**Background**
Coal mines bring 6 kV to the working district and need a lower voltage close to the cutters, conveyors and pumps. The supply point moves as the face advances. We need a movable, three-phase, flameproof dry-type transformer of 315 kVA, which is dragged along the roadway and worked by mine electricians. We expect to build 300 a year.

**Goals**
- 6,000 V in, selectable 5% up or down; 1,200 V or 693 V out; 50 Hz; continuous duty in air at 40 °C.
- Impedance 3.5 to 5%; losses at full load below 4 kW; a short circuit at the terminals survived for 2 s.
- Opening a cable compartment, or pressing an emergency stop, trips the upstream switch. Overheating is signalled.
- Compartment lids open at least 100 degrees and stay open.
- Core and windings can be taken out underground, with no free height above the transformer.
- Works cost at most 22,000 euros.

**Constraints**
- At most 2,900 mm long, 1,000 mm wide and 1,450 mm high; at most 3,200 kg.
- Stands safely on a 15 degree slope. Towed with up to 20 kN by a shackle with a 45 mm pin.
- Power cables are 48 to 52 mm in diameter, with lugs for M12 studs at 6 kV and M16 at low voltage. The four-core control cable is 11 to 16 mm, and its circuits are intrinsically safe at 12 V.
- Group I flameproof to IEC 60079-1, water tested at 1.5 MPa. Flat and cylindrical flame joints are at least 25 mm long, with gaps of at most 0.5 mm.
- IP54. Bare 6 kV parts keep 60 mm in air and 110 mm along surfaces. Impulse level 40 kV.

---

**A pressure vessel that has to be narrow**

The water test governs the shell: 1.5 MPa on every wall, in a body no wider than 1,000 mm. So I start with what goes inside. A three-limb core with limbs 410 mm apart and a window 540 mm high stands 900 mm tall. With its yoke clamps, the corners lie √(156² + 430²) = 457 mm from the middle.

A round tank is the natural pressure vessel, but its bore would be 914 mm. With a 68 mm flange rim on each side it is 1,050 mm wide, which is over the limit. I use upright walls between a rolled roof and floor instead. The 8 mm arches have an outer radius of 452 mm and carry 1.5 × 444 / 8 = 83 MPa as plain hoop stress.

The walls are the hard part. Each spans 688 mm between closing strips. A plain plate would have to be about 42 mm thick to stay near 300 MPa. I fold 5 mm plate into hollow ribs 86 mm deep at a pitch of 69 mm. One pitch, taken as a simply supported beam, sees 1.5 × 69 × 688² / 8 = 6.1 kNm on a section modulus of about 20.3 cm³ after the folds' radii, or 302 MPa. The roof's pull adds some 30 MPa. S355 yields at 355, too close for a beam sum, so wall, strips and roof must be worked out together before release. A tie across the inside of each wall keeps the ribs from tilting like bellows.

The same ribs cool the transformer. Twenty-five on a side add 25 × 2 × 0.086 × 0.688 = 3 m² to a wall of 1.24 m². In all some 13 m² must shed about 3.4 kW.

**Which side opens**

Lifting the core through the roof needs height that the roadway doesn't have. A removable roof over an opening of 1,806 × 700 mm would also be pushed up with 1.9 MN. An end cover sees 1.04 MN on the 0.69 m² inside its seal, so I open the ends. The core stands on two skids and slides along rails that run out through the flanges.

Each cover has 32 M12 bolts of class 12.9, tightened to 55 kN, against an average thrust of 32.5 kN each. The cover plate is 20 mm, backed by ribs and beams, and is also the partition between tank and cable box. Each box is welded to its cover. The box floor slopes 22 degrees, so cables leave outward and down.

A box lid takes 228 kN on 18 M12 bolts of class 10.9, tightened to 45 kN. The lids swing on pin hinges. A heel on the hinge arm stops them at 120 degrees, and a lid bolt dropped through the lower leaf holds them there.

All these joints are bare, greased metal faces, with an O-ring inside them against dust and water. From seal to edge there is at least 42 mm.

**Coils, taps and fault forces**

A five-step core section within a circle of about 190 mm has about 246 cm² of net steel. At 9.12 V a turn that is 9.12 / (4.44 × 50 × 0.0246) = 1.67 T. The LV coil has 76 turns, which gives 693 V, or 1,200 V in star. The HV coil has 380, with 399 and 361 for the taps.

I use copper. The LV conductor is two strips of 11 × 5 mm, and 152 A makes 1.4 A/mm². Cooling ducts of 12 mm lie on both sides of the outer LV section, and one of 9 mm lies under the HV coil.

The usual way to tap is to cut out 19 turns in one place. Here that would be a third of the last layer, 147 mm of its 440 mm height, and a fault would then push the coils endwise. I wind the last layer as three helices side by side instead. A tap removes a whole helix over the full height, so the two coils stay level with each other. The price is two returns down the outside of each coil, and more taping.

Four screws on disc springs press each phase, with 4 kN each cold and 6.7 kN hot. Glass bands and studs outside the core clamp the yokes, so no hole weakens the sheets.

The tap link is reached through a bolted hatch in the roof. Three links in the LV box make star or delta. The line studs stand 124 mm apart and the links have holes at 100 mm, so no single link can bridge two lines.

**Getting current through a flameproof wall**

A porcelain bushing with a fixed stud would need its inner joint made behind a closed cover. I bolt each stud to its lead in the open, before the core goes in. The bushing is then slid over the stud from the cable box and screwed into the cover. The stud runs in a brass liner with 0.3 mm of play, over at least 143 mm, which is a cylindrical flame joint.

The three 6 kV leads run 120 mm apart on laminate arms. Control wires run along earthed steel. Plunger switches behind both lids and at the stop button lie in one pilot loop, and a 125 °C relay on the upper clamp has its own pair.

**Making 300 a year**

The cost aim keeps this a structure of ordinary plate and bar. Cast boxes would need large patterns and would still have to be machined. S355 plate is laser or flame cut, S235 bar is sawn, and both ends share flange, ribs and lid, and all of the box but one side. Wall panels are folded one rib at a stroke, so one simple tool makes all 3,000 panels.

Joint faces on welded parts are milled after welding and stress relief, because welding pulls them out of flat. The flared bell mouths are investment cast, since the flare, cable bed and bolt ears would otherwise be several welded pieces. The rubber gland rings are moulded. Insulating bars and boards are sawn or routed from class H glass-epoxy laminate. Fasteners, O-rings, switches, relay, control gland, duct mats and disc springs are bought.

Assembly runs from the inside out:
1. Weld, machine, water-test and paint the tank, and the covers with their boxes.
2. Stack the core, lower the impregnated coils onto it, lace in the top yoke, and clamp and press.
3. Fit bars, tap board and leads, with the studs on their leads.
4. Slide the unit in and bolt it to rails and wall seats.
5. Sling in the covers on four dowels and bolt them on. Fit bushings, links, glands, lids and hatch.

**What holds and what is still open**

- Size: met, 2,632 × 891 × 1,277 mm of 2,900 × 1,000 × 1,450.
- Mass: met. I rate it at 2,850 kg of the 3,200 allowed, which is about what the parts add up to. With 2,550 kg on its plate, someone would choose too small a hoist. It must still be weighed. The lugs are sized for the rated figure, 14 kN each on two.
- Slope: met. The runners' outer edges stand 222 mm from the middle and the mass centre is about 650 mm up, so it tips at about 19 degrees. Where friction is below tan 15° = 0.27 it slides, and must be chained.
- Towing: met. The tow hole is 50 mm, with 57 mm of 15 mm plate beyond it; 20 kN shears it at 12 MPa. The shackle's lower jaw must fit into the 50 mm under the plate, which the buyer has yet to confirm.
- Voltages and taps: met by the turns, 399/380 and 361/380.
- Impedance and losses: estimated at 4.2% and 3,360 W; to be tested.
- Continuous duty at 40 °C: to be tested. I estimate a rise of 122 K in the LV coil, where its class H insulation allows 125 K. This is one of the thinnest margins in the design. The LV coil then averages 40 + 122 = 162 °C, and ordinary G10 beside it lasts only to about 130 °C. So the blocks and all other laminate are of a high-temperature grade, class H, which costs more.
- Short circuit: 3.8 kA in the LV coil's 110 mm² of copper warms it by about 20 K in 2 s, and the 70 mm² tails by about 45 K. The forces are to be tested. Coils must be level within 1.5 mm.
- Water test: to be tested. I estimate 77 kN in the worst cover bolt, against a proof load of 82 kN. The worst lid nut presses so hard on its flange that the lids must be tightened again afterwards. Flange nuts like the covers' would spread that load, and must be worked out.
- Flame joints: length met. The shortest is at the stop rod, which has 30.5 mm with the button out and 25.5 mm when it is pressed in by 5 mm. With its O-ring groove 1.5 mm further in, only 24 mm would be left. Gaps under test pressure are estimated at 0.22 mm on the cover and 0.43 mm on the lid; to be tested. The Group I explosion tests of IEC 60079-1 are still to come.
- 6 kV spacing: met in air, about 70 mm at the bushings and 63 mm from the tap studs to the roof. Along surfaces it is barely 110 mm on the porcelain. Over the top of the tap board it is √(100² + 66²) − 10 = 109.8 mm, a miss, so the nearest board bolts must move away from the studs. Under the board the nearest stud's washer would lie only about 91 mm from the earthed clamp. So a laminate strip 12 mm high is cemented right across the underside between studs and clamps, which makes it √((90 + 2 × 12)² + 46²) − 10 = 113 mm. A taped line end passes 49 mm from earthed springs, so the impulse level is to be tested.
- IP54: to be tested.
- Cables: met. The gland ring grips 48 mm once squeezed from 46 to 43.6 mm long, and with the blank taken out the bell mouth can press it to 39. Studs are M12 and M16, and the control gland takes 11 to 16 mm.
- Trip and alarm: met for both lids and the stop, but missed at the hatch. It has no switch, so taps may be changed only after locking off upstream. Whoever forgets that reaches live studs, so a plunger switch under the hatch lid must join the pilot loop; one that stands the heat there has still to be found, and its seat and wires worked out. The model that follows doesn't have this switch, and can't be released without it. The alarm isn't proven: its relay feels the clamp, not the coil. The heat run must show that it closes in time, or sensors must go into the coils. Intrinsic safety of both 12 V circuits has still to be assessed.
- Lids: met, 120 degrees where at least 100 are asked.
- Removal: met above the tank, as all goes out endwise, but it needs free roadway at the LV end, and a hoist beyond the tank for the end covers and the core. Below the transformer's own height, the core's eye bolts leave that hoist only 1,277 − 1,152 = 125 mm. The buyer must say what height there is; if no more, a low trolley is needed.
- Cost: not costed. Common plate, shared ends and few castings serve it, but parts and hours must be priced against the 22,000 euros before release.

design.py (build123d, millimetres) builds the pieces and their assembly, and ends with product, the parts list, where each made piece names the folder of its shop programs. Part 1 of 5:

FILE: design.py
"""Mining flameproof dry-type transformer, 315 kVA, 6000 V to 1200 or 693 V.

The tank lies along x. The high-voltage (HV) end is at +x; the low-voltage (LV) end is the same, turned half round.
"""

from math import asin, cos, degrees, hypot, radians, sin, sqrt, tan

from build123d import *


# Tank
AXIS_Z = 650  # middle of the tank above the ground
TANK_L = 1806  # between the flanges
FLANGE_W, FLANGE_T = 824, 40
SIDE_RIM, ARCH_RIM = 68, 60  # from the flange's edge to its opening
ARCH_R, ARCH_RISE = 500, 92  # the flange's arches, and their centres from the middle of the tank
SIDE_BOLT_EDGE, ARCH_BOLT_EDGE, BOLT_PITCH, BOLT_ANGLE = 32, 28, 104, 12.2  # the bolts stand close to the shell, so that the rim prises little on them
SIDE_BOLTS, ARCH_BOLTS = 7, 9
SHELL_R, SHELL_T = 452, 8  # roof and floor
WALL_Y, WALL_H, WALL_T = 350, 688, 5
RIB_PITCH, RIB_W, RIB_DEEP, RIB_R = 69, 30, 86, 7
PANELS, PANEL_RIBS = 5, 5
STRIP_W, STRIP_T = 100, 12
WALL_TIE_W, DOUBLER_W, DOUBLER_H = 50, 120, 500  # inside each wall, and as thick as it
WELD_PLAY = 0.5  # of a piece that is set into another for welding
ROOT_GAP = 1.5  # round a cover's plate
DOWEL_D, DOWEL_L, DOWEL_LEAD, DOWEL_NOSE, DOWEL_TAPER, DOWEL_VENT = 25, 58, 3, 15, 15, 8
DOWEL_EDGE, DOWEL_Z, DOWEL_OUT, DOWEL_ROOM = 25, 358, 30, 2  # at the closing strips
DOWEL_PRESS, DOWEL_PLAY = 0.04, 0.4  # tight in the flange and free in the cover
LUG_X, LUG_Y, LUG_W, LUG_H, LUG_T, LUG_HOLE = 750, 407, 76, 82, 20, 32
LUG_GUSSET, LUG_GUSSET_T, LUG_GUSSET_Y, LUG_HEEL = 45, 8, 418, 50
HATCH_X, HATCH_Z, HATCH_W, HATCH_FLANGE_T, HATCH_LID_T, HATCH_PITCH = 700, 1231, 300, 20, 15.5, 87
NECK_W, NECK_T, NECK_R, ROOF_OPENING = 200, 12, 18, 170
SADDLE_Z, SADDLE_W, SADDLE_T, END_SADDLE_X, WEEP_D = 170, 420, 20, 860, 24
DRAIN_X, DRAIN_D, DRAIN_L, DRAIN_HOLE, DRAIN_SEAT = 260, 45, 20, 26, 1
PLUG_M, PLUG_PITCH, PLUG_L, PLUG_COLLAR, PLUG_COLLAR_T, PLUG_KEY, PLUG_SOCKET = 20, 1.5, 14, 25, 4, 10, 7.5  # DIN 908
PLUG_RING = (24, 20.2, 1.5)  # DIN 7603: outside, bore, thickness
RAIL_Y, RAIL_L, RAIL_W, RAIL_T, RAIL_STOP = 180, 1876, 45, 20, (40, 30, 20)  # the rails run out through the flanges
GUIDE_L, GUIDE_H, GUIDE_T, GUIDE_LAP, GUIDE_MITRE = 1700, 30, 16, 10, 60
SEAT_L, SEAT_W, SEAT_BOLT_Y, SHIM_W, SHIM_T = 80, 65, 298, 35, 5  # the stays pass so high over their seats

# Skid
RUNNER_L, RUNNER_H, RUNNER_W, RUNNER_T, RUNNER_Y, RUNNER_MITRE = 2256, 65, 50, 6, 172, 60
TOW_X, TOW_L, TOW_TIP, TOW_T, TOW_HOLE, TOW_HOLE_AT = 1045, 167, 220, 15, 50, 85
POST_PITCH, POST_Y, POST_W, POST_T = 521, 179, 100, 12
POST_GUSSET, POST_GUSSET_T = 33, 8
BOSS_D, BOSS_H, BOSS_TAP, EARTH_X, EARTH_Z = 25, 30, 24, 30, 111

# End covers and cable boxes
COVER_RIM_T = 36
COVER_T, COVER_H, COVER_INSET, COVER_CORNER = 20, 920, 4, (106, 96)  # the plate within the cover's flange, whose opening lies inside the tank's
COVER_BEVEL, COVER_LEDGE, COVER_R = 10, 8, 10  # the groove of the plate's outer seam, and the milled rebate in which it lies
COVER_RIB_T, COVER_RIB_H, COVER_RIB_BELLY, COVER_RIB_ZS = 20, 90, 145, (-270, 0, 150)  # the belly begins, ends and runs out
COVER_BEAM_T, COVER_BEAM_H, COVER_BEAM_ZS = 15, 105, (-350, -92, 350)  # the upper two lie behind the box's floor and top
COVER_TOE, COVER_LEAD, COVER_LAP = 12, 35, 45  # the slanted ends of ribs and beams, and the height at which they are halved together
BOX_EARTH = (-140, 40)  # on the cover, inside each box
EAR_Y, EAR_Z, EAR_R, EAR_T, EAR_HOLE, EAR_HOLE_UP = 260, 545, 33, 12, 30, 6
BOX_Z, BOX_L, BOX_W, BOX_H, BOX_SLOPE = 836, 279, 446, 342, 22
BOX_T, BOX_R = 12, 10  # the walls, and the corners of the opening
LID_W, LID_H, LID_T, LID_R, BOX_FLANGE_T = 544, 460, 16, 6, 30
LID_BOLTS, LID_BOLT_SPAN = (6, 5), (504, 416)
BOX_FLANGE_HOLE = 13  # close, so that the whole face of each nut bears
LID_FIELD, LID_STEP = (410, 306), 2  # the middle of the lid's inside, which isn't faced
LID_RIBS, LID_RIB_PITCH, LID_RIB_L, LID_RIB_H, LID_RIB_T, LID_RIB_TOE, LID_RIB_SLOPE = 3, 110, 290, 43, 12, 10, 45
SLING_X, SLING_D, SLING_H, SLING_HEAD, SLING_PROUD, SLING_TAP = 1043, 36, 46, 45, 10, 34  # over the finished end's centre of mass
HINGE_OUT, HINGE_SIDE, HINGE_R, HINGE_PIN = 7, 24, 12, 10  # the pin stands beyond the joint face, and beside the lid
FACE_CUTTER, FACE_OVERRUN = 50, 8  # the cutter that faces lid and flange runs so far over their edges, and passes 3.5 from the hinges
HINGE_Z, HINGE_PLAY, LEAF_T, ARM_T, ARM_REACH, ARM_EYE = 152, 0.5, 15, 12, 60, 10.6
LEAF_LAND, ARM_LAND = 2, 3  # left free on the edges of flange and lid
HEEL_L, HEEL_R, LID_SWING = 25, 6, 120  # the heel meets the flange's edge
PARK_AT, PARK_D = (-22, 1), 12.5  # a lid bolt dropped through the lower leaf stands behind the heel, and keeps the lid open
PIN_PLAY, PIN_HEAD, PIN_HEAD_T, PIN_LEAD, PIN_END = 0.1, 14, 2, 1, 4
PLATE_X, PLATE_W, PLATE_H, PLATE_T, PLATE_R, PLATE_EDGE, PLATE_TAP = 1120, 160, 100, 1, 4, 8, 7.5  # rating plate, above the stop button

# Round seals against dust and water; they lie inside the flamepaths
CORD_D, CORD_GROOVE_W, CORD_GROOVE_DEEP, CORD_R = 5.3, 7, 4, 22  # a face groove of ISO 3601-2, and its corners
SIDE_CORD_INSET, ARCH_CORD_INSET, HATCH_CORD_W = 56, 52, 208

# Cable glands; heights run outward from the underside of the box
GLAND_FROM_FLANGE, GLAND_Y = 130, 130
SOCKET_D, SOCKET_SPIGOT, SOCKET_L, SOCKET_BORE, SOCKET_SEAT, SOCKET_LEAD, CABLE_WAY = 134, 120, 88, 100, 22, 2, 70
GLAND_FLANGE_D, GLAND_FLANGE_T, GLAND_BOLTS, GLAND_EAR_R = 146, 15, 168, 16
SEAL_H, SEAL_SQUEEZE, CABLE_D, BLANK_T = 46, 6, 52, 3  # for cables of 48 to 52
BELL_GAP, BELL_FLANGE_D, BELL_FLANGE_T, BELL_NECK, BELL_MOUTH, BELL_L, BELL_FLARE, BELL_LIP = 4, 106, 12, 102, 122, 92, 46, 6
BELL_PLAY, BELL_LEAD, BELL_ROOT, BELL_FILLET = 0.8, 1, 1, 1.5  # its spigot in the socket, and what stays as cast at its root
CLAMP_AT, CLAMP_L, CLAMP_W, CLAMP_T, CLAMP_BOLTS, CLAMP_EAR_T, CLAMP_WINDOW = 33, 150, 20, 10, 126, 16, 22
CLAMP_RISE, BED_L = 9, 50  # the strap's arch, which leaves 43 for the cable when drawn home, and the bed with its ramps
CONTROL_X, CONTROL_Z, CONTROL_M, CONTROL_PITCH, CONTROL_THREAD = 1020, 620, 25, 1.5, 15  # the control cable's gland, in the far side of the HV box
CONTROL_AF, CONTROL_H, CONTROL_HEX, CONTROL_NUT, CONTROL_BORE = 32, 44, 8, 22, 16

# Bushings; places are (y, height above the middle of the tank) on the cover
SLEEVE_M, SLEEVE_PITCH, SLEEVE_L, SLEEVE_AF, SLEEVE_HEAD, SLEEVE_BORE = 60, 2, 40, 70, 32, 48
SLEEVE_RELIEF_D, SLEEVE_RELIEF_W, SLEEVE_STEP, SLEEVE_ROOM = 57, 4, 4, 57.9  # the collar's room has the thread's core size
RING_T, RING_SLOT = 12, (8, 3)
LOCK_NUT_D, LOCK_NUT_FACE, LOCK_NUT_T, LOCK_NUT_SLOT = 80, 73, 11, (7, 3)  # DIN 981 KM 12
SHANK_D, COLLAR_D, GROOVE_PITCH, GROOVE_R, PORCELAIN_R = 44, 55, 18, 5, 2
CAP_D, CAP_T, GASKET_T, CAP_PLAY, POTTING_T, STUD_LEAD = 40, 5, 1, 0.5, 1.5, 1.5
LINER_T, LINER_PLAY, LINER_SHORT = 1.5, 0.3, 1  # the stud's play in its liner is a cylindrical flamepath, and may be 0.5 at most
KEY_D, KEY_L, KEY_AT, KEY_SLOT = 5, 35, 4, (6, 8)  # a pin through the stud, so far within the porcelain's end; its slots
HV_M, HV_REACH, HV_STUD_END, HV_GROOVES = 12, 90, 45, 4  # thread, porcelain beyond the steel, stud beyond the porcelain
LV_M, LV_REACH, LV_STUD_END, LV_GROOVES = 16, 40, 55, 1
HV_PITCH, HV_Z, LV_PITCH, LV_Z = 120, 210, 100, 175
HV_BUSHINGS = [(k * HV_PITCH, HV_Z) for k in (-1, 0, 1)]
LV_SIDE = LV_PITCH * cos(radians(30))
LV_TAILS = [(LV_SIDE, LV_Z - LV_PITCH / 2), (0, LV_Z), (-LV_SIDE, LV_Z - LV_PITCH / 2)]  # y, z, x
LV_SPLAY = radians(15)  # three links up to a, b, c give delta; the outer two lean outward, so that no link fits from line to line
LV_LINES = [(y + LV_PITCH * sin(lean), z + LV_PITCH * cos(lean)) for (y, z), lean in zip(LV_TAILS, (LV_SPLAY, 0, -LV_SPLAY))]
FEED_AT, FEED_D, FEED_REACH, FEED_STUDS, FEED_STUD_L, FEED_BORE = (0, LV_Z - LV_PITCH), 47.7, 8, 20, 120, 5.2
LINK_W, LINK_T, LINK_R = 40, 3, 15

# Interlocks and stop button
SWITCH_W, SWITCH_DEEP, SWITCH_BELOW, SWITCH_ABOVE, SWITCH_HOLES, SWITCH_AXIS = 31, 30, 55, 12, 20, 12.5
PLUNGER_D, PLUNGER_FREE, PLUNGER_TRAVEL, PLUNGER_PRESSED = 8, 21, 6, 4
PAD_L, PAD_W, PAD_T, INTERLOCK_Z = 45, 40, 12, 770
STOP_X, STOP_Z, STOP_TRAVEL, ROD_D = 1185, 725, 5, 10
BUSH_AF, BUSH_M, BUSH_PITCH, BUSH_OUT, BUSH_IN, BUSH_RELIEF_D, BUSH_RELIEF_W = 30, 20, 1.5, 16, 18, 17.7, 3
ROD_IN, ROD_PLAY, ROD_M, ROD_THREAD, ROD_RELIEF_D, ROD_RELIEF_W, ROD_LEAD = 24, 0.08, 8, 12, 6.2, 2.5, 0.9
ROD_CORD, ROD_GROOVE_D, ROD_GROOVE_W, ROD_GROOVE_AT, BUSH_LEAD = 1.5, 7.35, 2, 13.5, 0.5  # a greased O-ring keeps water out of the flamepath, of which 25.5 are left when the button is pressed
CLIP_D, CLIP_T, CLIP_GROOVE = 8, 1, 1.05  # DIN 6799 8
SPRING_D, SPRING_WIRE, SPRING_COILS, SPRING_L, SPRING_FREE = 15, 1.2, 6, 22, 32
BUTTON_D, BUTTON_H, BUTTON_HEAD, BUTTON_R, SKIRT_D, SKIRT_BORE, BUTTON_TAP = 44, 22, 12, 9, 24, 17, 17
TERMINALS_AT, TERMINALS, TERMINAL_PITCH, TERMINAL_SCREWS, TERMINAL_TAP = (140, 10), (64, 20, 16), 10, 54, 14
GUARD_AT, GUARD_L, GUARD_H, GUARD_DEEP, GUARD_FOOT, GUARD_T, GUARD_SCREWS = (65, 120), 230, 130, 66, 20, 1.5, (200, 12)
BRIDGE_L, BRIDGE_H, BRIDGE_W, BRIDGE_T = 40, 12, 16, 4
BRIDGE_Z, BRIDGE_Y, BRIDGE_XS = 715, 110, (1055, 1125)  # in each box: on the cover, and along the side
RIB_BRIDGE_Z, WALL_BRIDGE_X, WALL_BRIDGE_Z = 620, 815, 765  # in the tank

# Core and clamps
CORE_STEPS = [(180, 30), (160, 51), (135, 66), (100, 81), (60, 90)]  # width of the sheets, and how far their packet reaches from the middle
LIMB_PITCH, WINDOW_H, SHEET_T, SHEET_SHIFT = 410, 540, 0.3, 5
YOKE_CLAMP_L, YOKE_CLAMP_H, YOKE_CLAMP_W, YOKE_CLAMP_T = 1160, 140, 60, 7
CLAMP_RIB_X, CLAMP_RIB_T, CLAMP_RIB_SNIPE = 36, 8, 10  # a rib stands on each side of every limb
CLAMP_STUD_X, CLAMP_STUD_Z, CLAMP_STUD_L, SPACER_D = 550, 35, 280, 30
TIE_W, TIE_T, TIE_END, TIE_PIN, TIE_PIN_L, TIE_PIN_PLAY, TIE_PIN_LEAD = 40, 5, 30, 20, 16, 0.4, 0.5
TIE_STRIP_T, TIE_PIN_SHORT = 1, 0.2  # the insulation under a tie plate, and the gap from it to the pin
BAND_W, BAND_T, BAND_SLOT_L, BAND_SLOT_W, NOTCH_W, NOTCH_R = 40, 2, 56, 12, 42, 4
FOOT_L, FOOT_W, FOOT_T, FOOT_PAD_T, FOOT_BLOCK_W = 320, 80, 16, 4, 50
SKID_L, SKID_W, SKID_BOLT_X, SKID_EYE_X, SKID_HOLE = 1520, 40, 660, 725, 22
STAY_W, STAY_T, STAY_R, STAY_END, STAY_HOLE = 50, 8, 10, 24, 20
EYE_X, RELAY_SCREWS = 300, 44
STRAP_X, STRAP_Y, STRAP_W, STRAP_T, STRAP_END, STRAP_DEEP = 100, 58.2, 20, 0.6, 15, 45

# Coils
COIL_H, BORE_R, CYLINDER_T = 500, 99, 3
KVA, HZ, VOLTS_A_TURN = 315, 50, 9.12  # 1.67 T in 246 cm2 of steel; the coils below give an impedance of 4.2%
IDLE_WATTS, LOAD_WATTS = 890, 2470  # in the core; in coils, leads and steelwork at 145 C
LV_BUILD, LV_H, LV_TURNS, LV_STRIP = 11, 470, 76, (11, 5)  # two sections of this build with a duct between them; two strips in hand
HV_BUILD, HV_H, HV_TURNS, HV_STRIP = 27, 440, (399, 380, 361), (7.1, 3.15)  # seven layers, with taps for 6300, 6000 and 5700 V
TAP_STRIP = (6.7, 3.35)  # the last layer: three helices of 19 turns, wound side by side over the whole height
STICKS, STICK_W, STICK_PLAY, STICK_T = 16, 6, 0.1, {"LV": 12, "HV": 9}  # two ducts cool the LV winding, and one the HV
MAT_TAPES, MAT_TAPE_W, MAT_TAPE_T, MAT_TAPE_PITCH = 3, 20, 0.5, 190
LV_TURN_H, CROSSOVER_BAY, CROSSOVER_SLOPE, WEDGE_D = 23, 9, 30, 12
BLOCK_L, BLOCK_W, BLOCK_ANGLE, BLOCK_R, UPPER_BLOCK_H, PRESS_D, PRESS_T = 90, 40, 60, 145, 25, 30, 3
DISC_D, DISC_BORE, DISC_T, DISC_FREE, DISC_SET, DISC_LAND = 40, 20.4, 2.25, 3.15, 2.75, 0.3  # DIN 2093 A 40; a pair presses with 4 kN, and with 6.7 when the coil is hot
THRUST_D, THRUST_T, THRUST_SPIGOT, THRUST_SPIGOT_L = 28, 3, 20, 7
PRESS_BOSS_H, PRESS_BOSS_CLEAR, DRILL_POINT = 32, 18, 118

# Leads and tap board
BAR_Y, BAR_W, BAR_T, BAR_R, BAR_END_X, BAR_TOP_Z, BAR_FIRST_Z, BAR_PITCH = 255, 25, 5, 62.5, -615, 890, 765, 52
BAR_HOLES = (12.5, 42.5)  # from the end, as in a bar end 25 of DIN 43673
TERMINAL_X, TERMINAL_RISE, TERMINAL_LAP, LV_RING_GAP, HV_RING_GAP = 22.5, 35, 20, 78, 28
LV_WRAP_T, HV_WRAP_T, HV_WRAP_SHORT = 2.5, 3, 12  # mica tape on the ends of the windings
STANDOFF_XS, STANDOFF_D, STANDOFF_TAP, TAIL_POST_X = (505, 270, -135), 20, 24, 672
LEAD_POST_W, LEAD_POST_T, LEAD_POST_END, CLEAT_L, CLEAT_T = 40, 20, 25, 90, 12
LEAD_ARM_W, LEAD_ARM_Z, LOW_ARM_Z, LEAD_ARM_BOLTS, LEAD_ARM_L = 50, 955, 695, 28, 285
STILE_X, STILE_FOOT = 625, 405
LEAD_R, TAIL_R, LEAD_BEND = 4, 7, 35
LINE_PITCH = 120  # the 6 kV line leads are spaced as if they were bare
CROSS_ARM_Y, LONG_CROSS_ARM_L, SHORT_CROSS_ARM_L = 260, 400, 150
TAIL_ARM_L, TAIL_ARM_Z = 320, 815
TAB_L, TAB_W, TAB_T, TAB_LAP, TAB_SEAT, START_RISE = 30, 15, 2, 7, 0.3, 18  # the line end crosses so high above the winding
START_R = 5  # inside the line end's bend, round which its tape is wound
TAB_ANGLES = (-55, -45, -35)  # the taps, round the coil from its line end
TAP_X, TAP_STEP, TAP_PITCH, TAP_LINK_W, TAP_CORNER_R = 710, 40, 50, 25, 10  # from tap to tap, and from phase to phase
TAP_M, TAP_STUD_BELOW, TAP_STUD_ABOVE, TAP_RELIEF_D, TAP_RELIEF_W = 10, 32, 17, 7.7, 3
TAP_COLLAR, TAP_COLLAR_T, TAP_GROOVE_DEEP, TAP_GROOVE_PLAY, TAP_GROOVE_R = 20, 7, 4, 0.2, 7
TAP_BOARD_X, TAP_BOARD_L, TAP_BOARD_T, TAP_BOARD_BOLTS, TAP_BOARD_HOLE = 508, 337, 12, (525, 560), 10.5
BOARD_STRIP_X, BOARD_STRIP_W, BOARD_STRIP_H = 620, 10, 12  # under the tap board, between its studs and the clamps

# Fasteners
BOLTS = {  # thread and length
    "Foot bolt": (16, 55), "Rail bolt": (16, 65), "Cover bolt": (12, 100), "Lid bolt": (12, 70), "Gland bolt": (12, 50), "Hatch bolt": (12, 35),
    "Pressure screw": (12, 55), "Stay bolt": (12, 30), "Earth bolt": (12, 25), "Post bolt": (10, 40), "Clamp bolt": (10, 45), "Bar bolt": (10, 25),
    "Board bolt": (10, 35), "Strap bolt": (10, 25), "Cleat bolt": (8, 55), "Frame bolt": (8, 55),
}
CAPTIVE = {"Lid bolt": ("10.9", 74), "Hatch bolt": ("8.8", 48)}  # class and grams; these are undone underground, and keep their spring washers
COARSE = {4: 0.7, 8: 1.25, 10: 1.5, 12: 1.75, 16: 2}
CLEAR = {4: 4.5, 5: 5.5, 8: 9, 10: 11, 12: 14, 16: 18}
FLATS = {5: 8, 8: 13, 10: 16, 12: 18, 16: 24}
HEAD_H = {8: 5.3, 10: 6.4, 12: 7.5, 16: 10}
NUT_H = {5: 4.7, 8: 6.8, 10: 8.4, 12: 10.8, 16: 14.8}
WASHER = {10: (10.5, 20, 2), 12: (13, 24, 2.5), 16: (17, 30, 3)}  # bore, outside, thickness
LOCK = {4: (4.1, 7.6, 0.9), 10: (10.2, 18.1, 2.2), 12: (12.2, 21.1, 2.5), 16: (16.2, 27.4, 3.5)}
CONICAL = {8: (8.2, 16, 1.4), 10: (10.2, 20, 1.6), 12: (12.4, 24, 1.6), 16: (16.4, 32, 2.5)}  # these keep copper and laminate pressed as they warm and cool
FLANGE_NUT_D, FLANGE_NUT_T, FLANGE_NUT_H = 26, 2, 12  # ISO 4161 M12
FLANGE_HEAD_AF, FLANGE_HEAD_H = 16, 11.5  # DIN 6921 M12
LARGE_WASHER = (37, 13, 3)  # ISO 7093 M12: outside, bore, thickness
LUGS = {16: (22, 2.5, 8.5, 36, 18), 70: (30, 4.5, 16.5, 55, 26)}  # by mm2: width and thickness of the palm, barrel, length, an angled barrel from the stud

# Sizes that follow
FLANGE_X = TANK_L / 2
COVER_X = FLANGE_X + FLANGE_T
COVER_W, COVER_STEP, COVER_RIB_YS = FLANGE_W - 2 * (SIDE_RIM + COVER_INSET), COVER_RIM_T - COVER_T, ((BOX_T - BOX_W) / 2, (BOX_W - BOX_T) / 2)
BOX_X = COVER_X + COVER_RIM_T
BOX_FLANGE_X = BOX_X + BOX_L
LID_X = BOX_FLANGE_X + BOX_FLANGE_T
STRIP_Y, STRIP_TOP = WALL_Y + (WALL_T + RIB_DEEP) / 2, AXIS_Z + WALL_H / 2 + STRIP_T
FLOOR_CENTRE = AXIS_Z - ARCH_RISE
NECK_BORE = NECK_W - 2 * NECK_T
NECK_RISE = round(sqrt(SHELL_R**2 - (NECK_BORE / 2) ** 2), 1)  # its foot, from the roof's centre
NECK_H = HATCH_Z - AXIS_Z - ARCH_RISE - NECK_RISE
PANEL_W = PANEL_RIBS * RIB_PITCH
SEAT_Y, SEAT_Z = STRIP_Y - STRIP_W / 2 - SEAT_W / 2, STRIP_TOP - SHIM_T
RING_Z = SLEEVE_HEAD - RING_T
POST_XS = (-POST_PITCH, 0, POST_PITCH)
LIMB_XS, BAND_XS = (-LIMB_PITCH, 0, LIMB_PITCH), (-LIMB_PITCH / 2, LIMB_PITCH / 2)
YOKE_H, CORE_HALF = CORE_STEPS[0][0], CORE_STEPS[-1][1]
YOKE_Z = (WINDOW_H + YOKE_H) / 2  # from the middle of the core
FOOT_Z = SADDLE_Z + RAIL_T
CORE_Z = FOOT_Z + FOOT_T + FOOT_PAD_T + YOKE_H / 2 + YOKE_Z
FOOT_BLOCK_H = FOOT_PAD_T + (YOKE_H - YOKE_CLAMP_H) / 2
TIE_Y = CORE_HALF + TIE_STRIP_T
CLAMP_Y = TIE_Y + TIE_T
CLAMP_BOLT_Y = CLAMP_Y + YOKE_CLAMP_W / 2
CLAMP_TOP = CORE_Z + YOKE_Z + YOKE_CLAMP_H / 2
LOWER_BLOCK_H = YOKE_Z - YOKE_CLAMP_H / 2 - COIL_H / 2
LV_INNER_R = BORE_R + CYLINDER_T
LV_OUTER_R = LV_INNER_R + LV_BUILD + STICK_T["LV"] + STICK_PLAY
BARRIER_R = LV_OUTER_R + LV_BUILD + STICK_T["LV"] + STICK_PLAY
HV_R = BARRIER_R + CYLINDER_T + STICK_T["HV"] + STICK_PLAY
STICK_ANGLE = 360 / STICKS
TAB_ZS = [k * TAB_LAP for k in range(len(HV_TURNS))]  # the three helices end one above another at the coil's foot
RETURN_L = HV_H - (len(HV_TURNS) + 1) * TAB_LAP  # from the foot of one helix to the head of the next
WEDGE_X, WEDGE_Y = (CORE_STEPS[2][0] + WEDGE_D) / 2, CORE_STEPS[1][1] + WEDGE_D / 2  # in a step of the limb
STAY_BOLT_Y, STAY_STUD_Z = SEAT_BOLT_Y - CLAMP_Y - YOKE_CLAMP_T, CORE_Z + YOKE_Z + CLAMP_STUD_Z - STRIP_TOP
STRAP_REACH = CLAMP_BOLT_Y - STRAP_Y
LV_START_Y, LV_FINISH_Y = LV_INNER_R + LV_STRIP[1], LV_OUTER_R + LV_BUILD - TAB_SEAT  # the outer faces of the first turn and the last
TAIL_POST_Y = CLAMP_Y - STANDOFF_D / 2
TAB_Y, TAB_BEND = HV_R + HV_BUILD + HV_WRAP_T + TAP_STRIP[1], 2 * TAB_T
START_L = HV_BUILD + TAB_L
TERMINAL_ZS = [BAR_TOP_Z - down - CORE_Z - LV_H / 2 for down in BAR_HOLES]  # its holes, from the end of the winding
LEAD_ARM_XS, LEAD_ARM_X = (STANDOFF_XS[0], STILE_X), STANDOFF_XS[0] + (LEAD_ARM_L - LEAD_POST_W) / 2
LINE_ZS = [CORE_Z + HV_H / 2 + START_RISE - TAB_T / 2 - k * LINE_PITCH for k in (2, 1, 0)]  # heights at which leads A, B and C pass the posts
CROSS_ARM_X, CROSS_ARM_ZS = STILE_X + LEAD_POST_W / 2, [z - LEAD_R - LEAD_ARM_W / 2 for z in LINE_ZS]
PRESS_X, PRESS_Y = BLOCK_R * cos(radians(BLOCK_ANGLE)), BLOCK_R * sin(radians(BLOCK_ANGLE))
STANDOFF_L = BAR_Y - LEAD_POST_T - CLAMP_Y - YOKE_CLAMP_T
BAR_XS = [x + side * TERMINAL_X for x in LIMB_XS for side in (-1, 1)]
BAR_ZS = [BAR_FIRST_Z - k * BAR_PITCH for k in range(len(BAR_XS))]
CLEAT_ZS = [z - BAR_PITCH / 2 for z in BAR_ZS[::2]]
LEAD_ARM_ZS, LOW_ARM_ZS = ([arm - LEAD_ARM_BOLTS / 2, arm + LEAD_ARM_BOLTS / 2] for arm in (LEAD_ARM_Z, LOW_ARM_Z))
TAIL_ARM_ZS = (LOW_ARM_ZS[0], TAIL_ARM_Z)
BELL_SPIGOT = SOCKET_L + BELL_GAP - SOCKET_SEAT - (SEAL_H - SEAL_SQUEEZE) - 2 * BLANK_T
SHELL_EDGE = WALL_H / 2 + STRIP_T - ARCH_RISE  # the long edges of roof and floor, from their centre
SHOE_L = RUNNER_H / cos(radians(RUNNER_MITRE))
POST_DROP = sqrt(SHELL_R**2 - POST_Y**2)
POST_H = FLOOR_CENTRE - POST_DROP - RUNNER_H
PIN_L = LEAF_T + ARM_T + 2 * HINGE_PLAY
SKIRT_L = SPRING_L - STOP_TRAVEL

ON = (Align.CENTER, Align.CENTER, Align.MIN)
UNDER = (Align.CENTER, Align.CENTER, Align.MAX)


def border(nx, ny, width, height):
    """Evenly spaced points round a rectangle."""
    return [(width * (i / (nx - 1) - 0.5), height * (j / (ny - 1) - 0.5)) for i in range(nx) for j in range(ny) if i in (0, nx - 1) or j in (0, ny - 1)]


def centred(count, pitch):
    return [(k - (count - 1) / 2) * pitch for k in range(count)]


BOLT_R, BOLT_Y = ARCH_R - ARCH_BOLT_EDGE, FLANGE_W / 2 - SIDE_BOLT_EDGE
COVER_HOLES = [(side * BOLT_Y, z) for side in (-1, 1) for z in centred(SIDE_BOLTS, BOLT_PITCH)]
COVER_HOLES += [(BOLT_R * sin(radians(a)), side * (ARCH_RISE + BOLT_R * cos(radians(a)))) for side in (-1, 1) for a in centred(ARCH_BOLTS, BOLT_ANGLE)]
DOWEL_HOLES = border(2, 2, FLANGE_W - 2 * DOWEL_EDGE, 2 * DOWEL_Z)
JACK_HOLES = border(2, 2, 2 * BOLT_Y, (SIDE_BOLTS - 2) * BOLT_PITCH)
LID_HOLES = border(*LID_BOLTS, *LID_BOLT_SPAN)
HATCH_HOLES = border(4, 4, 3 * HATCH_PITCH, 3 * HATCH_PITCH)
PLATE_HOLES = border(2, 2, PLATE_W - 2 * PLATE_EDGE, PLATE_H - 2 * PLATE_EDGE)
FEED_HOLES = border(2, 2, FEED_STUDS, FEED_STUDS)
GLAND_HOLES = [(0, y) for y in centred(2, GLAND_BOLTS)]
SOCKET_HOLES = [(-GLAND_FROM_FLANGE, y) for y in (-GLAND_Y, GLAND_Y)]
RAIL_HOLES = [(-SKID_BOLT_X, 0), (SKID_BOLT_X, 0)]
SEAT_HOLES = [(0, SEAT_BOLT_Y - SEAT_Y)]
PAD_HOLES = [(x, PAD_L / 2 - SWITCH_ABOVE) for x in centred(2, SWITCH_HOLES)]
TAP_HOLES = [(TAP_X + x, y) for y in centred(3, TAP_PITCH) for x in centred(3, TAP_STEP)]
TERMINAL_HOLES = [(TERMINALS_AT[0] + x, TERMINALS_AT[1]) for x in centred(2, TERMINAL_SCREWS)]
GUARD_HOLES = [(x, GUARD_SCREWS[1]) for x in centred(2, GUARD_SCREWS[0])]
GUARD_TAPS = [(GUARD_AT[0] + x, GUARD_AT[1] + y) for x, y in GUARD_HOLES]
FOOT_TAPS = [(0, -CLAMP_BOLT_Y), (0, CLAMP_BOLT_Y)]
YOKE_HOLES = [(0, -YOKE_Z), (0, YOKE_Z)]  # in what reaches from clamp to clamp
CLEAT_HOLES = [(0, z - CORE_Z) for z in (*CLEAT_ZS, *LEAD_ARM_ZS, *LOW_ARM_ZS, TAIL_ARM_Z)]
STILE_HOLES = [(0, z - STILE_FOOT) for z in LEAD_ARM_ZS + LOW_ARM_ZS]
STILE_CROSS_ZS = [arm + z for arm in CROSS_ARM_ZS for z in centred(2, LEAD_ARM_BOLTS)]
CROSS_ARM_TAPS = [(BAR_Y - LEAD_POST_T / 2 - CROSS_ARM_Y, z) for z in centred(2, LEAD_ARM_BOLTS)]
TAIL_ARM_HOLES = [(-TAIL_POST_Y, 0), (TAIL_POST_Y, 0)]
LEAD_ARM_HOLES = [(x - LEAD_ARM_X, z) for x in LEAD_ARM_XS for z in centred(2, LEAD_ARM_BOLTS)]

# Holes of the yoke clamps: (x, z, diameter) in the web, (x, y, diameter) in a flange
WEB_HOLES = [(x, z, CLEAR[16]) for x, z in border(2, 2, 2 * CLAMP_STUD_X, 2 * CLAMP_STUD_Z)] + [(x, 0, TIE_PIN) for x in LIMB_XS]
PRESS_HOLES = [(x + side * PRESS_X, PRESS_Y - CLAMP_Y, CLEAR[12]) for x in LIMB_XS for side in (-1, 1)]
EYE_HOLES = [(x, YOKE_CLAMP_W / 2, CLEAR[16]) for x in (-EYE_X, EYE_X)]
SOLE_HOLES = [(x, YOKE_CLAMP_W / 2, CLEAR[16]) for x in LIMB_XS[::2]]
BOARD_HOLES = [(x, YOKE_CLAMP_W / 2, CLEAR[10]) for x in (*TAP_BOARD_BOLTS, *[-x for x in TAP_BOARD_BOLTS], STRAP_X)]  # the last takes the earth strap
RELAY_TAPS = [(x, YOKE_CLAMP_W / 2, 4) for x in centred(2, RELAY_SCREWS)]


# Shapes that several pieces share


def ring(outside, bore, height):
    with BuildPart() as piece:
        with BuildSketch():
            Circle(outside / 2)
            Circle(bore / 2, mode=Mode.SUBTRACT)
        extrude(amount=height)
    return piece.part


def plate(length, width, thickness, holes=(), d=0, corner=0):
    with BuildPart() as piece:
        Box(length, width, thickness, align=ON)
        if corner:
            fillet(piece.edges().filter_by(Axis.Z), corner)
        if holes:
            with Locations(*holes):
                Hole(d / 2)
    return piece.part


def arch_outline(side_inset=0, arch_inset=0, rounded=0):
    """Upright sides between two arches."""
    half, r = FLANGE_W / 2 - side_inset, ARCH_R - arch_inset
    corner = ARCH_RISE + sqrt(r**2 - half**2)
    with BuildSketch() as outline:
        with BuildLine():
            for s in (1, -1):
                Line((s * half, -s * corner), (s * half, s * corner))
                ThreePointArc((s * half, s * corner), (0, s * (ARCH_RISE + r)), (-s * half, s * corner))
        make_face()
        if rounded:
            fillet(outline.vertices(), rounded)
    return outline.sketch


def tank_cord_line(out=0):
    return arch_outline(SIDE_CORD_INSET - out, ARCH_CORD_INSET - out, CORD_R + out)


def square_cord_line(width, height, out):
    with BuildSketch() as outline:
        RectangleRounded(width + 2 * out, height + 2 * out, CORD_R + out)
    return outline.sketch


def lid_cord_line(out=0):
    return square_cord_line(BOX_W, BOX_H, out)


def hatch_cord_line(out=0):
    return square_cord_line(HATCH_CORD_W, HATCH_CORD_W, out)


def cord_groove(line, face):
    """What is milled out of a flange for its seal."""
    with BuildPart() as groove:
        with BuildSketch(Plane.XY.offset(face)):
            add(line(CORD_GROOVE_W / 2))
            add(line(-CORD_GROOVE_W / 2), mode=Mode.SUBTRACT)
        extrude(amount=-CORD_GROOVE_DEEP)
    return groove.part


def teardrop(big, small, length):
    """A round of radius big, drawn out along +y to one of radius small."""
    up = (big - small) / length
    out = sqrt(1 - up**2)
    with BuildSketch() as outline:
        Circle(big)
        with Locations((0, length)):
            Circle(small)
        Polygon((big * out, big * up), (small * out, length + small * up), (-small * out, length + small * up), (-big * out, big * up), align=None)
    return outline.sketch


def two_ears(d):
    with BuildSketch() as outline:
        add(teardrop(d / 2, GLAND_EAR_R, GLAND_BOLTS / 2))
        mirror(about=Plane.XZ)
    return outline.sketch


def channel(height, width, wall):
    """A channel's section across x: its back on y = 0, open toward +y."""
    with BuildSketch(Plane.YZ) as section:
        Rectangle(width, height, align=(Align.MIN, Align.CENTER))
        with Locations((wall, 0)):
            Rectangle(width, height - 2 * wall, align=(Align.MIN, Align.CENTER), mode=Mode.SUBTRACT)
    return section.sketch


def angle(foot, upright, width, thickness, radius):
    """A strip with one square bend: its foot lies on z = 0, its back on y = 0."""
    with BuildPart() as piece:
        with BuildSketch(Plane.YZ) as section:
            Rectangle(foot, thickness, align=Align.MIN)
            Rectangle(thickness, upright, align=Align.MIN)
            fillet(section.vertices().sort_by_distance((thickness, thickness))[0], radius)
            fillet(section.vertices().sort_by_distance((0, 0))[0], radius + thickness)
        extrude(amount=width / 2, both=True)
    return piece.part


# Skid


def make_runner():
    top, sole = RUNNER_L / 2, RUNNER_L / 2 - RUNNER_H * tan(radians(RUNNER_MITRE))
    with BuildPart() as runner:
        extrude(channel(RUNNER_H, RUNNER_W, RUNNER_T), amount=top, both=True)
        with BuildSketch(Plane.XZ):
            Polygon((-sole, -RUNNER_H / 2), (sole, -RUNNER_H / 2), (top, RUNNER_H / 2), (-top, RUNNER_H / 2), align=None)
        extrude(amount=RUNNER_W, both=True, mode=Mode.INTERSECT)
    return runner.part


def make_runner_shoe():
    """Closes a runner's slanted end; its heel is bevelled level with the sole."""
    end, bevel = SHOE_L / 2, RUNNER_T * tan(radians(RUNNER_MITRE))
    with BuildPart() as shoe:
        with BuildSketch(Plane.XZ):
            Polygon((bevel - end, 0), (end, 0), (end, RUNNER_T), (-end, RUNNER_T), align=None)
        extrude(amount=RUNNER_W / 2, both=True)
    return shoe.part


def make_tow_plate():
    shoulder = RUNNER_L / 2 - TOW_X
    with BuildPart() as tow:
        with BuildSketch():
            Polygon((0, -RUNNER_Y), (shoulder, -RUNNER_Y), (TOW_L, -TOW_TIP / 2), (TOW_L, TOW_TIP / 2), (shoulder, RUNNER_Y), (0, RUNNER_Y), align=None)
        extrude(amount=TOW_T)
        with Locations((TOW_HOLE_AT, 0)):
            Hole(TOW_HOLE / 2)
    return tow.part


def make_post():
    """Flat bar, bevelled to lie against the floor."""
    lean = POST_T / 2 * POST_Y / POST_DROP
    with BuildPart() as post:
        with BuildSketch(Plane.YZ):
            Polygon((-POST_T / 2, 0), (POST_T / 2, 0), (POST_T / 2, POST_H + lean), (-POST_T / 2, POST_H - lean), align=None)
        extrude(amount=POST_W / 2, both=True)
    return post.part


def make_post_gusset():
    with BuildPart() as gusset:
        with BuildSketch():
            Rectangle(POST_GUSSET, FLOOR_CENTRE - RUNNER_H, align=Align.MIN)
            with Locations((-POST_Y - POST_T / 2, FLOOR_CENTRE - RUNNER_H)):
                Circle(SHELL_R, mode=Mode.SUBTRACT)
        extrude(amount=POST_GUSSET_T)
    return gusset.part


def make_earth_boss():
    with BuildPart() as boss:
        Cylinder(BOSS_D / 2, BOSS_H, align=ON)
        with Locations((0, 0, BOSS_H)):
            Hole(6, BOSS_TAP)  # tapped M12, blind
    return boss.part


# Tank


def rolled_plate():
    """Roof or floor about its own centre, arch upward; the long edges are bevelled to lie on the closing strips."""
    with BuildPart() as shell:
        with BuildSketch(Plane.YZ):
            Circle(SHELL_R)
            Circle(SHELL_R - SHELL_T, mode=Mode.SUBTRACT)
            with Locations((0, SHELL_EDGE)):
                Rectangle(2 * SHELL_R, SHELL_R, align=(Align.CENTER, Align.MIN), mode=Mode.INTERSECT)
        extrude(amount=TANK_L / 2, both=True)
    return shell.part


def make_floor():
    with BuildPart() as floor:
        add(rolled_plate())
        with Locations((DRAIN_X, 0, SHELL_R)):
            CounterBoreHole(DRAIN_HOLE / 2, (DRAIN_D + WELD_PLAY) / 2, DRAIN_SEAT)  # a flat seat for the boss
    return floor.part


def make_drain_boss():
    """Lets out the test water, and dew in service; its thread is a flamepath."""
    return ring(DRAIN_D, PLUG_M, DRAIN_L)  # tapped M20 x 1.5 for a plug DIN 908


def make_roof():
    with BuildPart() as roof:
        add(rolled_plate())
        with BuildSketch():
            with Locations((HATCH_X, 0)):
                RectangleRounded(ROOF_OPENING, ROOF_OPENING, NECK_R)
        extrude(amount=ARCH_R, mode=Mode.SUBTRACT)
    return roof.part


def wall_panel(extra):
    """Five hollow ribs toward +y, folded one at a time; extra lengthens the flat at the +x edge."""

    def face_line(skin):
        points = [(-PANEL_W / 2, skin)]
        half = RIB_W / 2 - WALL_T + skin
        for x in centred(PANEL_RIBS, RIB_PITCH):
            points += [(x - half, skin), (x - half, skin + RIB_DEEP), (x + half, skin + RIB_DEEP), (x + half, skin)]
        return points + [(PANEL_W / 2 + extra, skin)]

    with BuildPart() as panel:
        with BuildSketch() as section:
            Polygon(*face_line(0), *reversed(face_line(WALL_T)), align=None)
            for levels, radius in (((0, RIB_DEEP + WALL_T), RIB_R + WALL_T), ((WALL_T, RIB_DEEP), RIB_R)):
                fillet([v for v in section.vertices() if abs(v.X) < PANEL_W / 2 - 1 and round(v.Y) in levels], radius)
        extrude(amount=WALL_H / 2, both=True)
    return panel.part


def make_wall_panel():
    return wall_panel(0)


def make_wall_end_panel():
    return wall_panel((TANK_L - PANELS * PANEL_W) / 2)


def make_wall_tie():
    """Runs from doubler to doubler across the ribs, which would otherwise tilt like the folds of bellows."""
    return plate(TANK_L - 2 * DOUBLER_W, WALL_TIE_W, WALL_T)


def make_wall_doubler():
    """Backs the wall's seam to the flange and boxes in the last rib; air passes above and below it."""
    return plate(DOUBLER_W, DOUBLER_H, WALL_T)


def make_closing_strip():
    return plate(TANK_L, STRIP_W, STRIP_T)


def make_tank_flange():
    """Its outer face is a flat flamepath: from the seal, 48 to the edge and 13 to the bolt holes at least."""
    with BuildPart() as flange:
        extrude(arch_outline(), amount=FLANGE_T)
        extrude(arch_outline(SIDE_RIM, ARCH_RIM), amount=FLANGE_T, mode=Mode.SUBTRACT)
        add(cord_groove(tank_cord_line, FLANGE_T), mode=Mode.SUBTRACT)
        with Locations(*COVER_HOLES):
            Hole(CLEAR[12] / 2)
        with Locations(*[(x, y, FLANGE_T) for x, y in DOWEL_HOLES]):
            Hole((DOWEL_D - DOWEL_PRESS) / 2, DOWEL_L - DOWEL_OUT + DOWEL_ROOM)  # bored, blind
    return flange.part


def dowel_profile():
    """(radius, z) from the nose to the end that is pressed in."""
    r, slope = DOWEL_D / 2, tan(radians(DOWEL_TAPER))
    return [(r - DOWEL_NOSE * slope, DOWEL_L), (r, DOWEL_L - DOWEL_NOSE), (r, DOWEL_LEAD), (r - DOWEL_LEAD * slope, 0)]


def make_dowel():
    """Its long nose gathers a cover that hangs askew; the bore lets the air out of its blind seat."""
    with BuildPart() as dowel:
        with BuildSketch(Plane.XZ):
            Polygon(*dowel_profile(), (DOWEL_VENT / 2, 0), (DOWEL_VENT / 2, DOWEL_L), align=None)
        revolve(axis=Axis.Z)
    return dowel.part


def make_lifting_lug():
    """Stands on the closing strip, with its heel on the roof's shoulder."""
    with BuildPart() as lug:
        with BuildSketch():
            Polygon((LUG_W / 2, -LUG_H), (LUG_W / 2, 0), (-LUG_W / 2, 0), (-LUG_W / 2 - LUG_HEEL, -LUG_H), align=None)
            Circle(LUG_W / 2)
            with Locations((-LUG_Y, -SHELL_EDGE - LUG_H)):
                Circle(SHELL_R, mode=Mode.SUBTRACT)
        extrude(amount=LUG_T)
        Hole(LUG_HOLE / 2)
    return lug.part


def make_lug_gusset():
    with BuildPart() as gusset:
        with BuildSketch():
            Polygon((0, 0), (LUG_GUSSET, 0), (0, LUG_GUSSET), align=None)
        extrude(amount=LUG_GUSSET_T)
    return gusset.part


def neck_opening():
    with BuildSketch() as opening:
        RectangleRounded(NECK_BORE, NECK_BORE, NECK_R - NECK_T)
    return opening.sketch


def make_hatch_neck():
    """Two walls are coped to the arch. It stands on the roof, so that its rolled size need fit no opening."""
    with BuildPart() as neck:
        add(plate(NECK_W, NECK_W, NECK_H, corner=NECK_R))
        extrude(neck_opening(), amount=NECK_H, mode=Mode.SUBTRACT)
        with Locations(Location((0, 0, -NECK_RISE), (0, 90, 0))):
            Cylinder(SHELL_R, NECK_W, mode=Mode.SUBTRACT)
    return neck.part


def make_hatch_flange():
    with BuildPart() as flange:
        add(plate(HATCH_W, HATCH_W, HATCH_FLANGE_T, HATCH_HOLES, 12, corner=LID_R))  # tapped M12
        extrude(neck_opening(), amount=HATCH_FLANGE_T, mode=Mode.SUBTRACT)
        add(cord_groove(hatch_cord_line, HATCH_FLANGE_T), mode=Mode.SUBTRACT)
    return flange.part


def make_hatch_lid():
    return plate(HATCH_W, HATCH_W, HATCH_LID_T, HATCH_HOLES, CLEAR[12], corner=LID_R)


def make_saddle():
    """Carries the rails on the floor: over each pair of posts, and at the ends, where the core slides in."""
    with BuildPart() as saddle:
        with BuildSketch():
            with Locations((0, FLOOR_CENTRE - SADDLE_Z)):
                Circle(SHELL_R - SHELL_T)
            Rectangle(SADDLE_W, SADDLE_Z, align=(Align.CENTER, Align.MAX), mode=Mode.INTERSECT)
        extrude(amount=SADDLE_T)
        with Locations((0, FLOOR_CENTRE - SADDLE_Z - SHELL_R + SHELL_T)):
            Hole(WEEP_D / 2)  # lets water run along to the drain
    return saddle.part


def make_rail():
    return plate(RAIL_L, RAIL_W, RAIL_T, RAIL_HOLES, 16)  # tapped M16


def make_rail_guide():
    """Stands on the outer side of a rail (y = 0); its slanted ends lead the core's skid in."""
    end, lead = GUIDE_L / 2, GUIDE_T * tan(radians(GUIDE_MITRE))
    with BuildPart() as guide:
        with BuildSketch():
            Polygon((lead - end, 0), (end - lead, 0), (end, GUIDE_T), (-end, GUIDE_T), align=None)
        extrude(amount=GUIDE_H)
    return guide.part


def make_rail_stop():
    return plate(*RAIL_STOP)


def make_stay_seat():
    return plate(SEAT_L, SEAT_W, STRIP_T, SEAT_HOLES, 12)  # tapped M12


# End covers and cable boxes


def cover_opening(gap=0, rounded=0):
    """An octagon within the tank's opening, less this gap all round."""
    (across, down), side, top = COVER_CORNER, COVER_W / 2, COVER_H / 2
    half = [(side, down - top), (side, top - down), (side - across, top), (across - side, top)]
    with BuildSketch() as opening:
        Polygon(*half, *[(-x, -y) for x, y in half], align=None)
        if gap:
            offset(amount=-gap, kind=Kind.INTERSECTION)
        if rounded:
            fillet(opening.vertices(), rounded)
    return opening.sketch


def make_cover_flange():
    """z = 0 is its flamepath. On its dowels it keeps the tank's flange from spreading under pressure."""
    with BuildPart() as flange:
        extrude(arch_outline(), amount=COVER_RIM_T)
        extrude(cover_opening(COVER_LEDGE, COVER_R), amount=COVER_RIM_T, mode=Mode.SUBTRACT)
        with BuildSketch(Plane.XY.offset(COVER_STEP)):
            add(cover_opening(0, COVER_R))
        extrude(amount=COVER_T, mode=Mode.SUBTRACT)
        with Locations(*COVER_HOLES):
            Hole(CLEAR[12] / 2)
        with Locations(*DOWEL_HOLES):
            Hole((DOWEL_D + DOWEL_PLAY) / 2, DOWEL_OUT + DOWEL_ROOM)  # bored, blind
        with Locations(*JACK_HOLES):
            Hole(6)  # tapped M12; four of its own bolts jack the cover off
    return flange.part

def end_cover(bushings, screws=()):
    """The partition between tank and cable box, laid flush into its flange's rebate; it has a bevel weld outside and a fillet along the ledge inside."""
    with BuildPart() as cover:
        extrude(cover_opening(ROOT_GAP), amount=COVER_T)
        chamfer(cover.edges().group_by(Axis.Z)[-1], COVER_BEVEL)
        with Locations(*bushings, FEED_AT):
            Hole(SLEEVE_M / 2)  # tapped M60 x 2
        if screws:
            with Locations(*[(x, y, COVER_T) for x, y in screws]):
                Cylinder(2, TERMINAL_TAP, align=UNDER, mode=Mode.SUBTRACT)  # tapped M4, blind
    return cover.part


def make_hv_cover():
    return end_cover(HV_BUSHINGS, TERMINAL_HOLES + GUARD_TAPS)


def make_lv_cover():
    return end_cover(LV_LINES + LV_TAILS)


def make_cover_beam():
    """Lies across the inside of the cover, and is notched for the ribs."""
    end = COVER_W / 2 - COVER_LEDGE - ROOT_GAP / 2
    with BuildPart() as beam:
        with BuildSketch():
            Polygon((0, 0), (end, 0), (end, COVER_TOE), (end - COVER_LEAD, COVER_BEAM_H), (0, COVER_BEAM_H), align=None)
            mirror(about=Plane.YZ)
            with Locations(*[(y, COVER_LAP) for y in COVER_RIB_YS]):
                Rectangle(COVER_RIB_T + WELD_PLAY, COVER_BEAM_H, align=(Align.CENTER, Align.MIN), mode=Mode.SUBTRACT)
        extrude(amount=COVER_BEAM_T)
    return beam.part


def make_cover_rib():
    """Spans from arch to arch behind a side of the cable box, +x upward; it is deepest where the box ends."""
    end, (low, high, run_out) = COVER_H / 2 - COVER_LEDGE - ROOT_GAP / 2, COVER_RIB_ZS
    with BuildPart() as rib:
        with BuildSketch():
            Polygon((-end, 0), (end, 0), (end, COVER_TOE), (end - COVER_LEAD, COVER_RIB_H), (run_out, COVER_RIB_H),
                    (high, COVER_RIB_BELLY), (low, COVER_RIB_BELLY), (COVER_LEAD - end, COVER_RIB_H), (-end, COVER_TOE), align=None)
            with Locations(*[(z, 0) for z in COVER_BEAM_ZS]):
                Rectangle(COVER_BEAM_T + WELD_PLAY, 2 * COVER_LAP, mode=Mode.SUBTRACT)
        extrude(amount=COVER_RIB_T)
    return rib.part


def make_cover_ear():
    """A lifting eye whose foot follows the cover's rim."""
    with BuildPart() as ear:
        with BuildSketch():
            Circle(EAR_R)
            Rectangle(2 * EAR_R, 3 * EAR_R, align=(Align.CENTER, Align.MAX))
            with Locations((-EAR_Y, ARCH_RISE - EAR_Z)):
                Circle(ARCH_R, mode=Mode.SUBTRACT)
        extrude(amount=EAR_T)
        with Locations((0, EAR_HOLE_UP)):
            Hole(EAR_HOLE / 2)
    return ear.part


def make_box_top():
    return plate(BOX_L, BOX_W, BOX_T, [(SLING_X - BOX_X - BOX_L / 2, 0)], SLING_D + WELD_PLAY)


def make_sling_boss():
    """From an eye bolt DIN 580 M16 in it the finished end hangs plumb; the bare cover is slung from it and both ears.
    Its foot is flameproof wall: 7.8 stays under the drill's point."""
    with BuildPart() as boss:
        Cylinder(SLING_D / 2, SLING_H, align=UNDER)
        Cylinder(SLING_HEAD / 2, SLING_PROUD, align=UNDER)
        Cylinder(8, SLING_TAP, align=UNDER, mode=Mode.SUBTRACT)  # tapped M16, blind
        core = (16 - COARSE[16]) / 2
        with Locations((0, 0, -SLING_TAP)):
            Cone(0, core, core / tan(radians(DRILL_POINT / 2)), align=UNDER, mode=Mode.SUBTRACT)
    return boss.part


def make_box_side():
    """The origin is on the cover, level with the middle of the lid."""
    low, top = BOX_H / 2 + BOX_L * tan(radians(BOX_SLOPE)), BOX_H / 2 - BOX_T
    with BuildPart() as side:
        with BuildSketch():
            Polygon((0, -low), (BOX_L, -BOX_H / 2), (BOX_L, top), (0, top), align=None)
        extrude(amount=BOX_T)
    return side.part


def make_button_side():
    """The side of the HV box that carries the stop button, the control cable's gland and the rating plate; z = 0 is its outside."""
    with BuildPart() as side:
        add(make_box_side())
        with Locations((STOP_X - BOX_X, STOP_Z - BOX_Z)):
            Hole(BUSH_M / 2)  # tapped M20 x 1.5
        with Locations((CONTROL_X - BOX_X, CONTROL_Z - BOX_Z)):
            Hole(CONTROL_M / 2)  # tapped M25 x 1.5, a cable entry of IEC 60423
        with Locations((PLATE_X - BOX_X, 0)):
            with Locations(*PLATE_HOLES):
                Hole(2, PLATE_TAP)  # tapped M4, blind
    return side.part


def make_box_floor():
    """Its underside is z = 0 and its upper edge x = 0; both ends are bevelled to stand upright."""
    length, bevel = BOX_L / cos(radians(BOX_SLOPE)), BOX_T * tan(radians(BOX_SLOPE))
    with BuildPart() as floor:
        with BuildSketch(Plane.XZ):
            Polygon((0, 0), (-length, 0), (bevel - length, -BOX_T), (bevel, -BOX_T), align=None)
        extrude(amount=BOX_W / 2 - BOX_T, both=True)
        with Locations(*SOCKET_HOLES):
            Hole((SOCKET_SPIGOT + WELD_PLAY) / 2)
    return floor.part


def make_box_flange():
    with BuildPart() as flange:
        add(plate(LID_W, LID_H, BOX_FLANGE_T, LID_HOLES, BOX_FLANGE_HOLE, corner=LID_R))
        with BuildSketch():
            RectangleRounded(BOX_W - 2 * BOX_T, BOX_H - 2 * BOX_T, BOX_R)
        extrude(amount=BOX_FLANGE_T, mode=Mode.SUBTRACT)
        add(cord_groove(lid_cord_line, BOX_FLANGE_T), mode=Mode.SUBTRACT)
    return flange.part


def make_box_lid():
    """z = 0 is its flamepath."""
    with BuildPart() as lid:
        add(plate(LID_W, LID_H, LID_T, LID_HOLES, CLEAR[12], corner=LID_R))
        Box(*LID_FIELD, LID_STEP, align=UNDER)
    return lid.part


def make_lid_rib():
    """Stands upright on the inside of the lid."""
    end = LID_RIB_L / 2
    with BuildPart() as rib:
        with BuildSketch():
            Polygon((0, 0), (end, 0), (end, LID_RIB_TOE), (end - LID_RIB_SLOPE, LID_RIB_H), (0, LID_RIB_H), align=None)
            mirror(about=Plane.YZ)
        extrude(amount=LID_RIB_T)
    return rib.part


def make_rating_plate():
    return plate(PLATE_W, PLATE_H, PLATE_T, PLATE_HOLES, CLEAR[4], corner=PLATE_R)
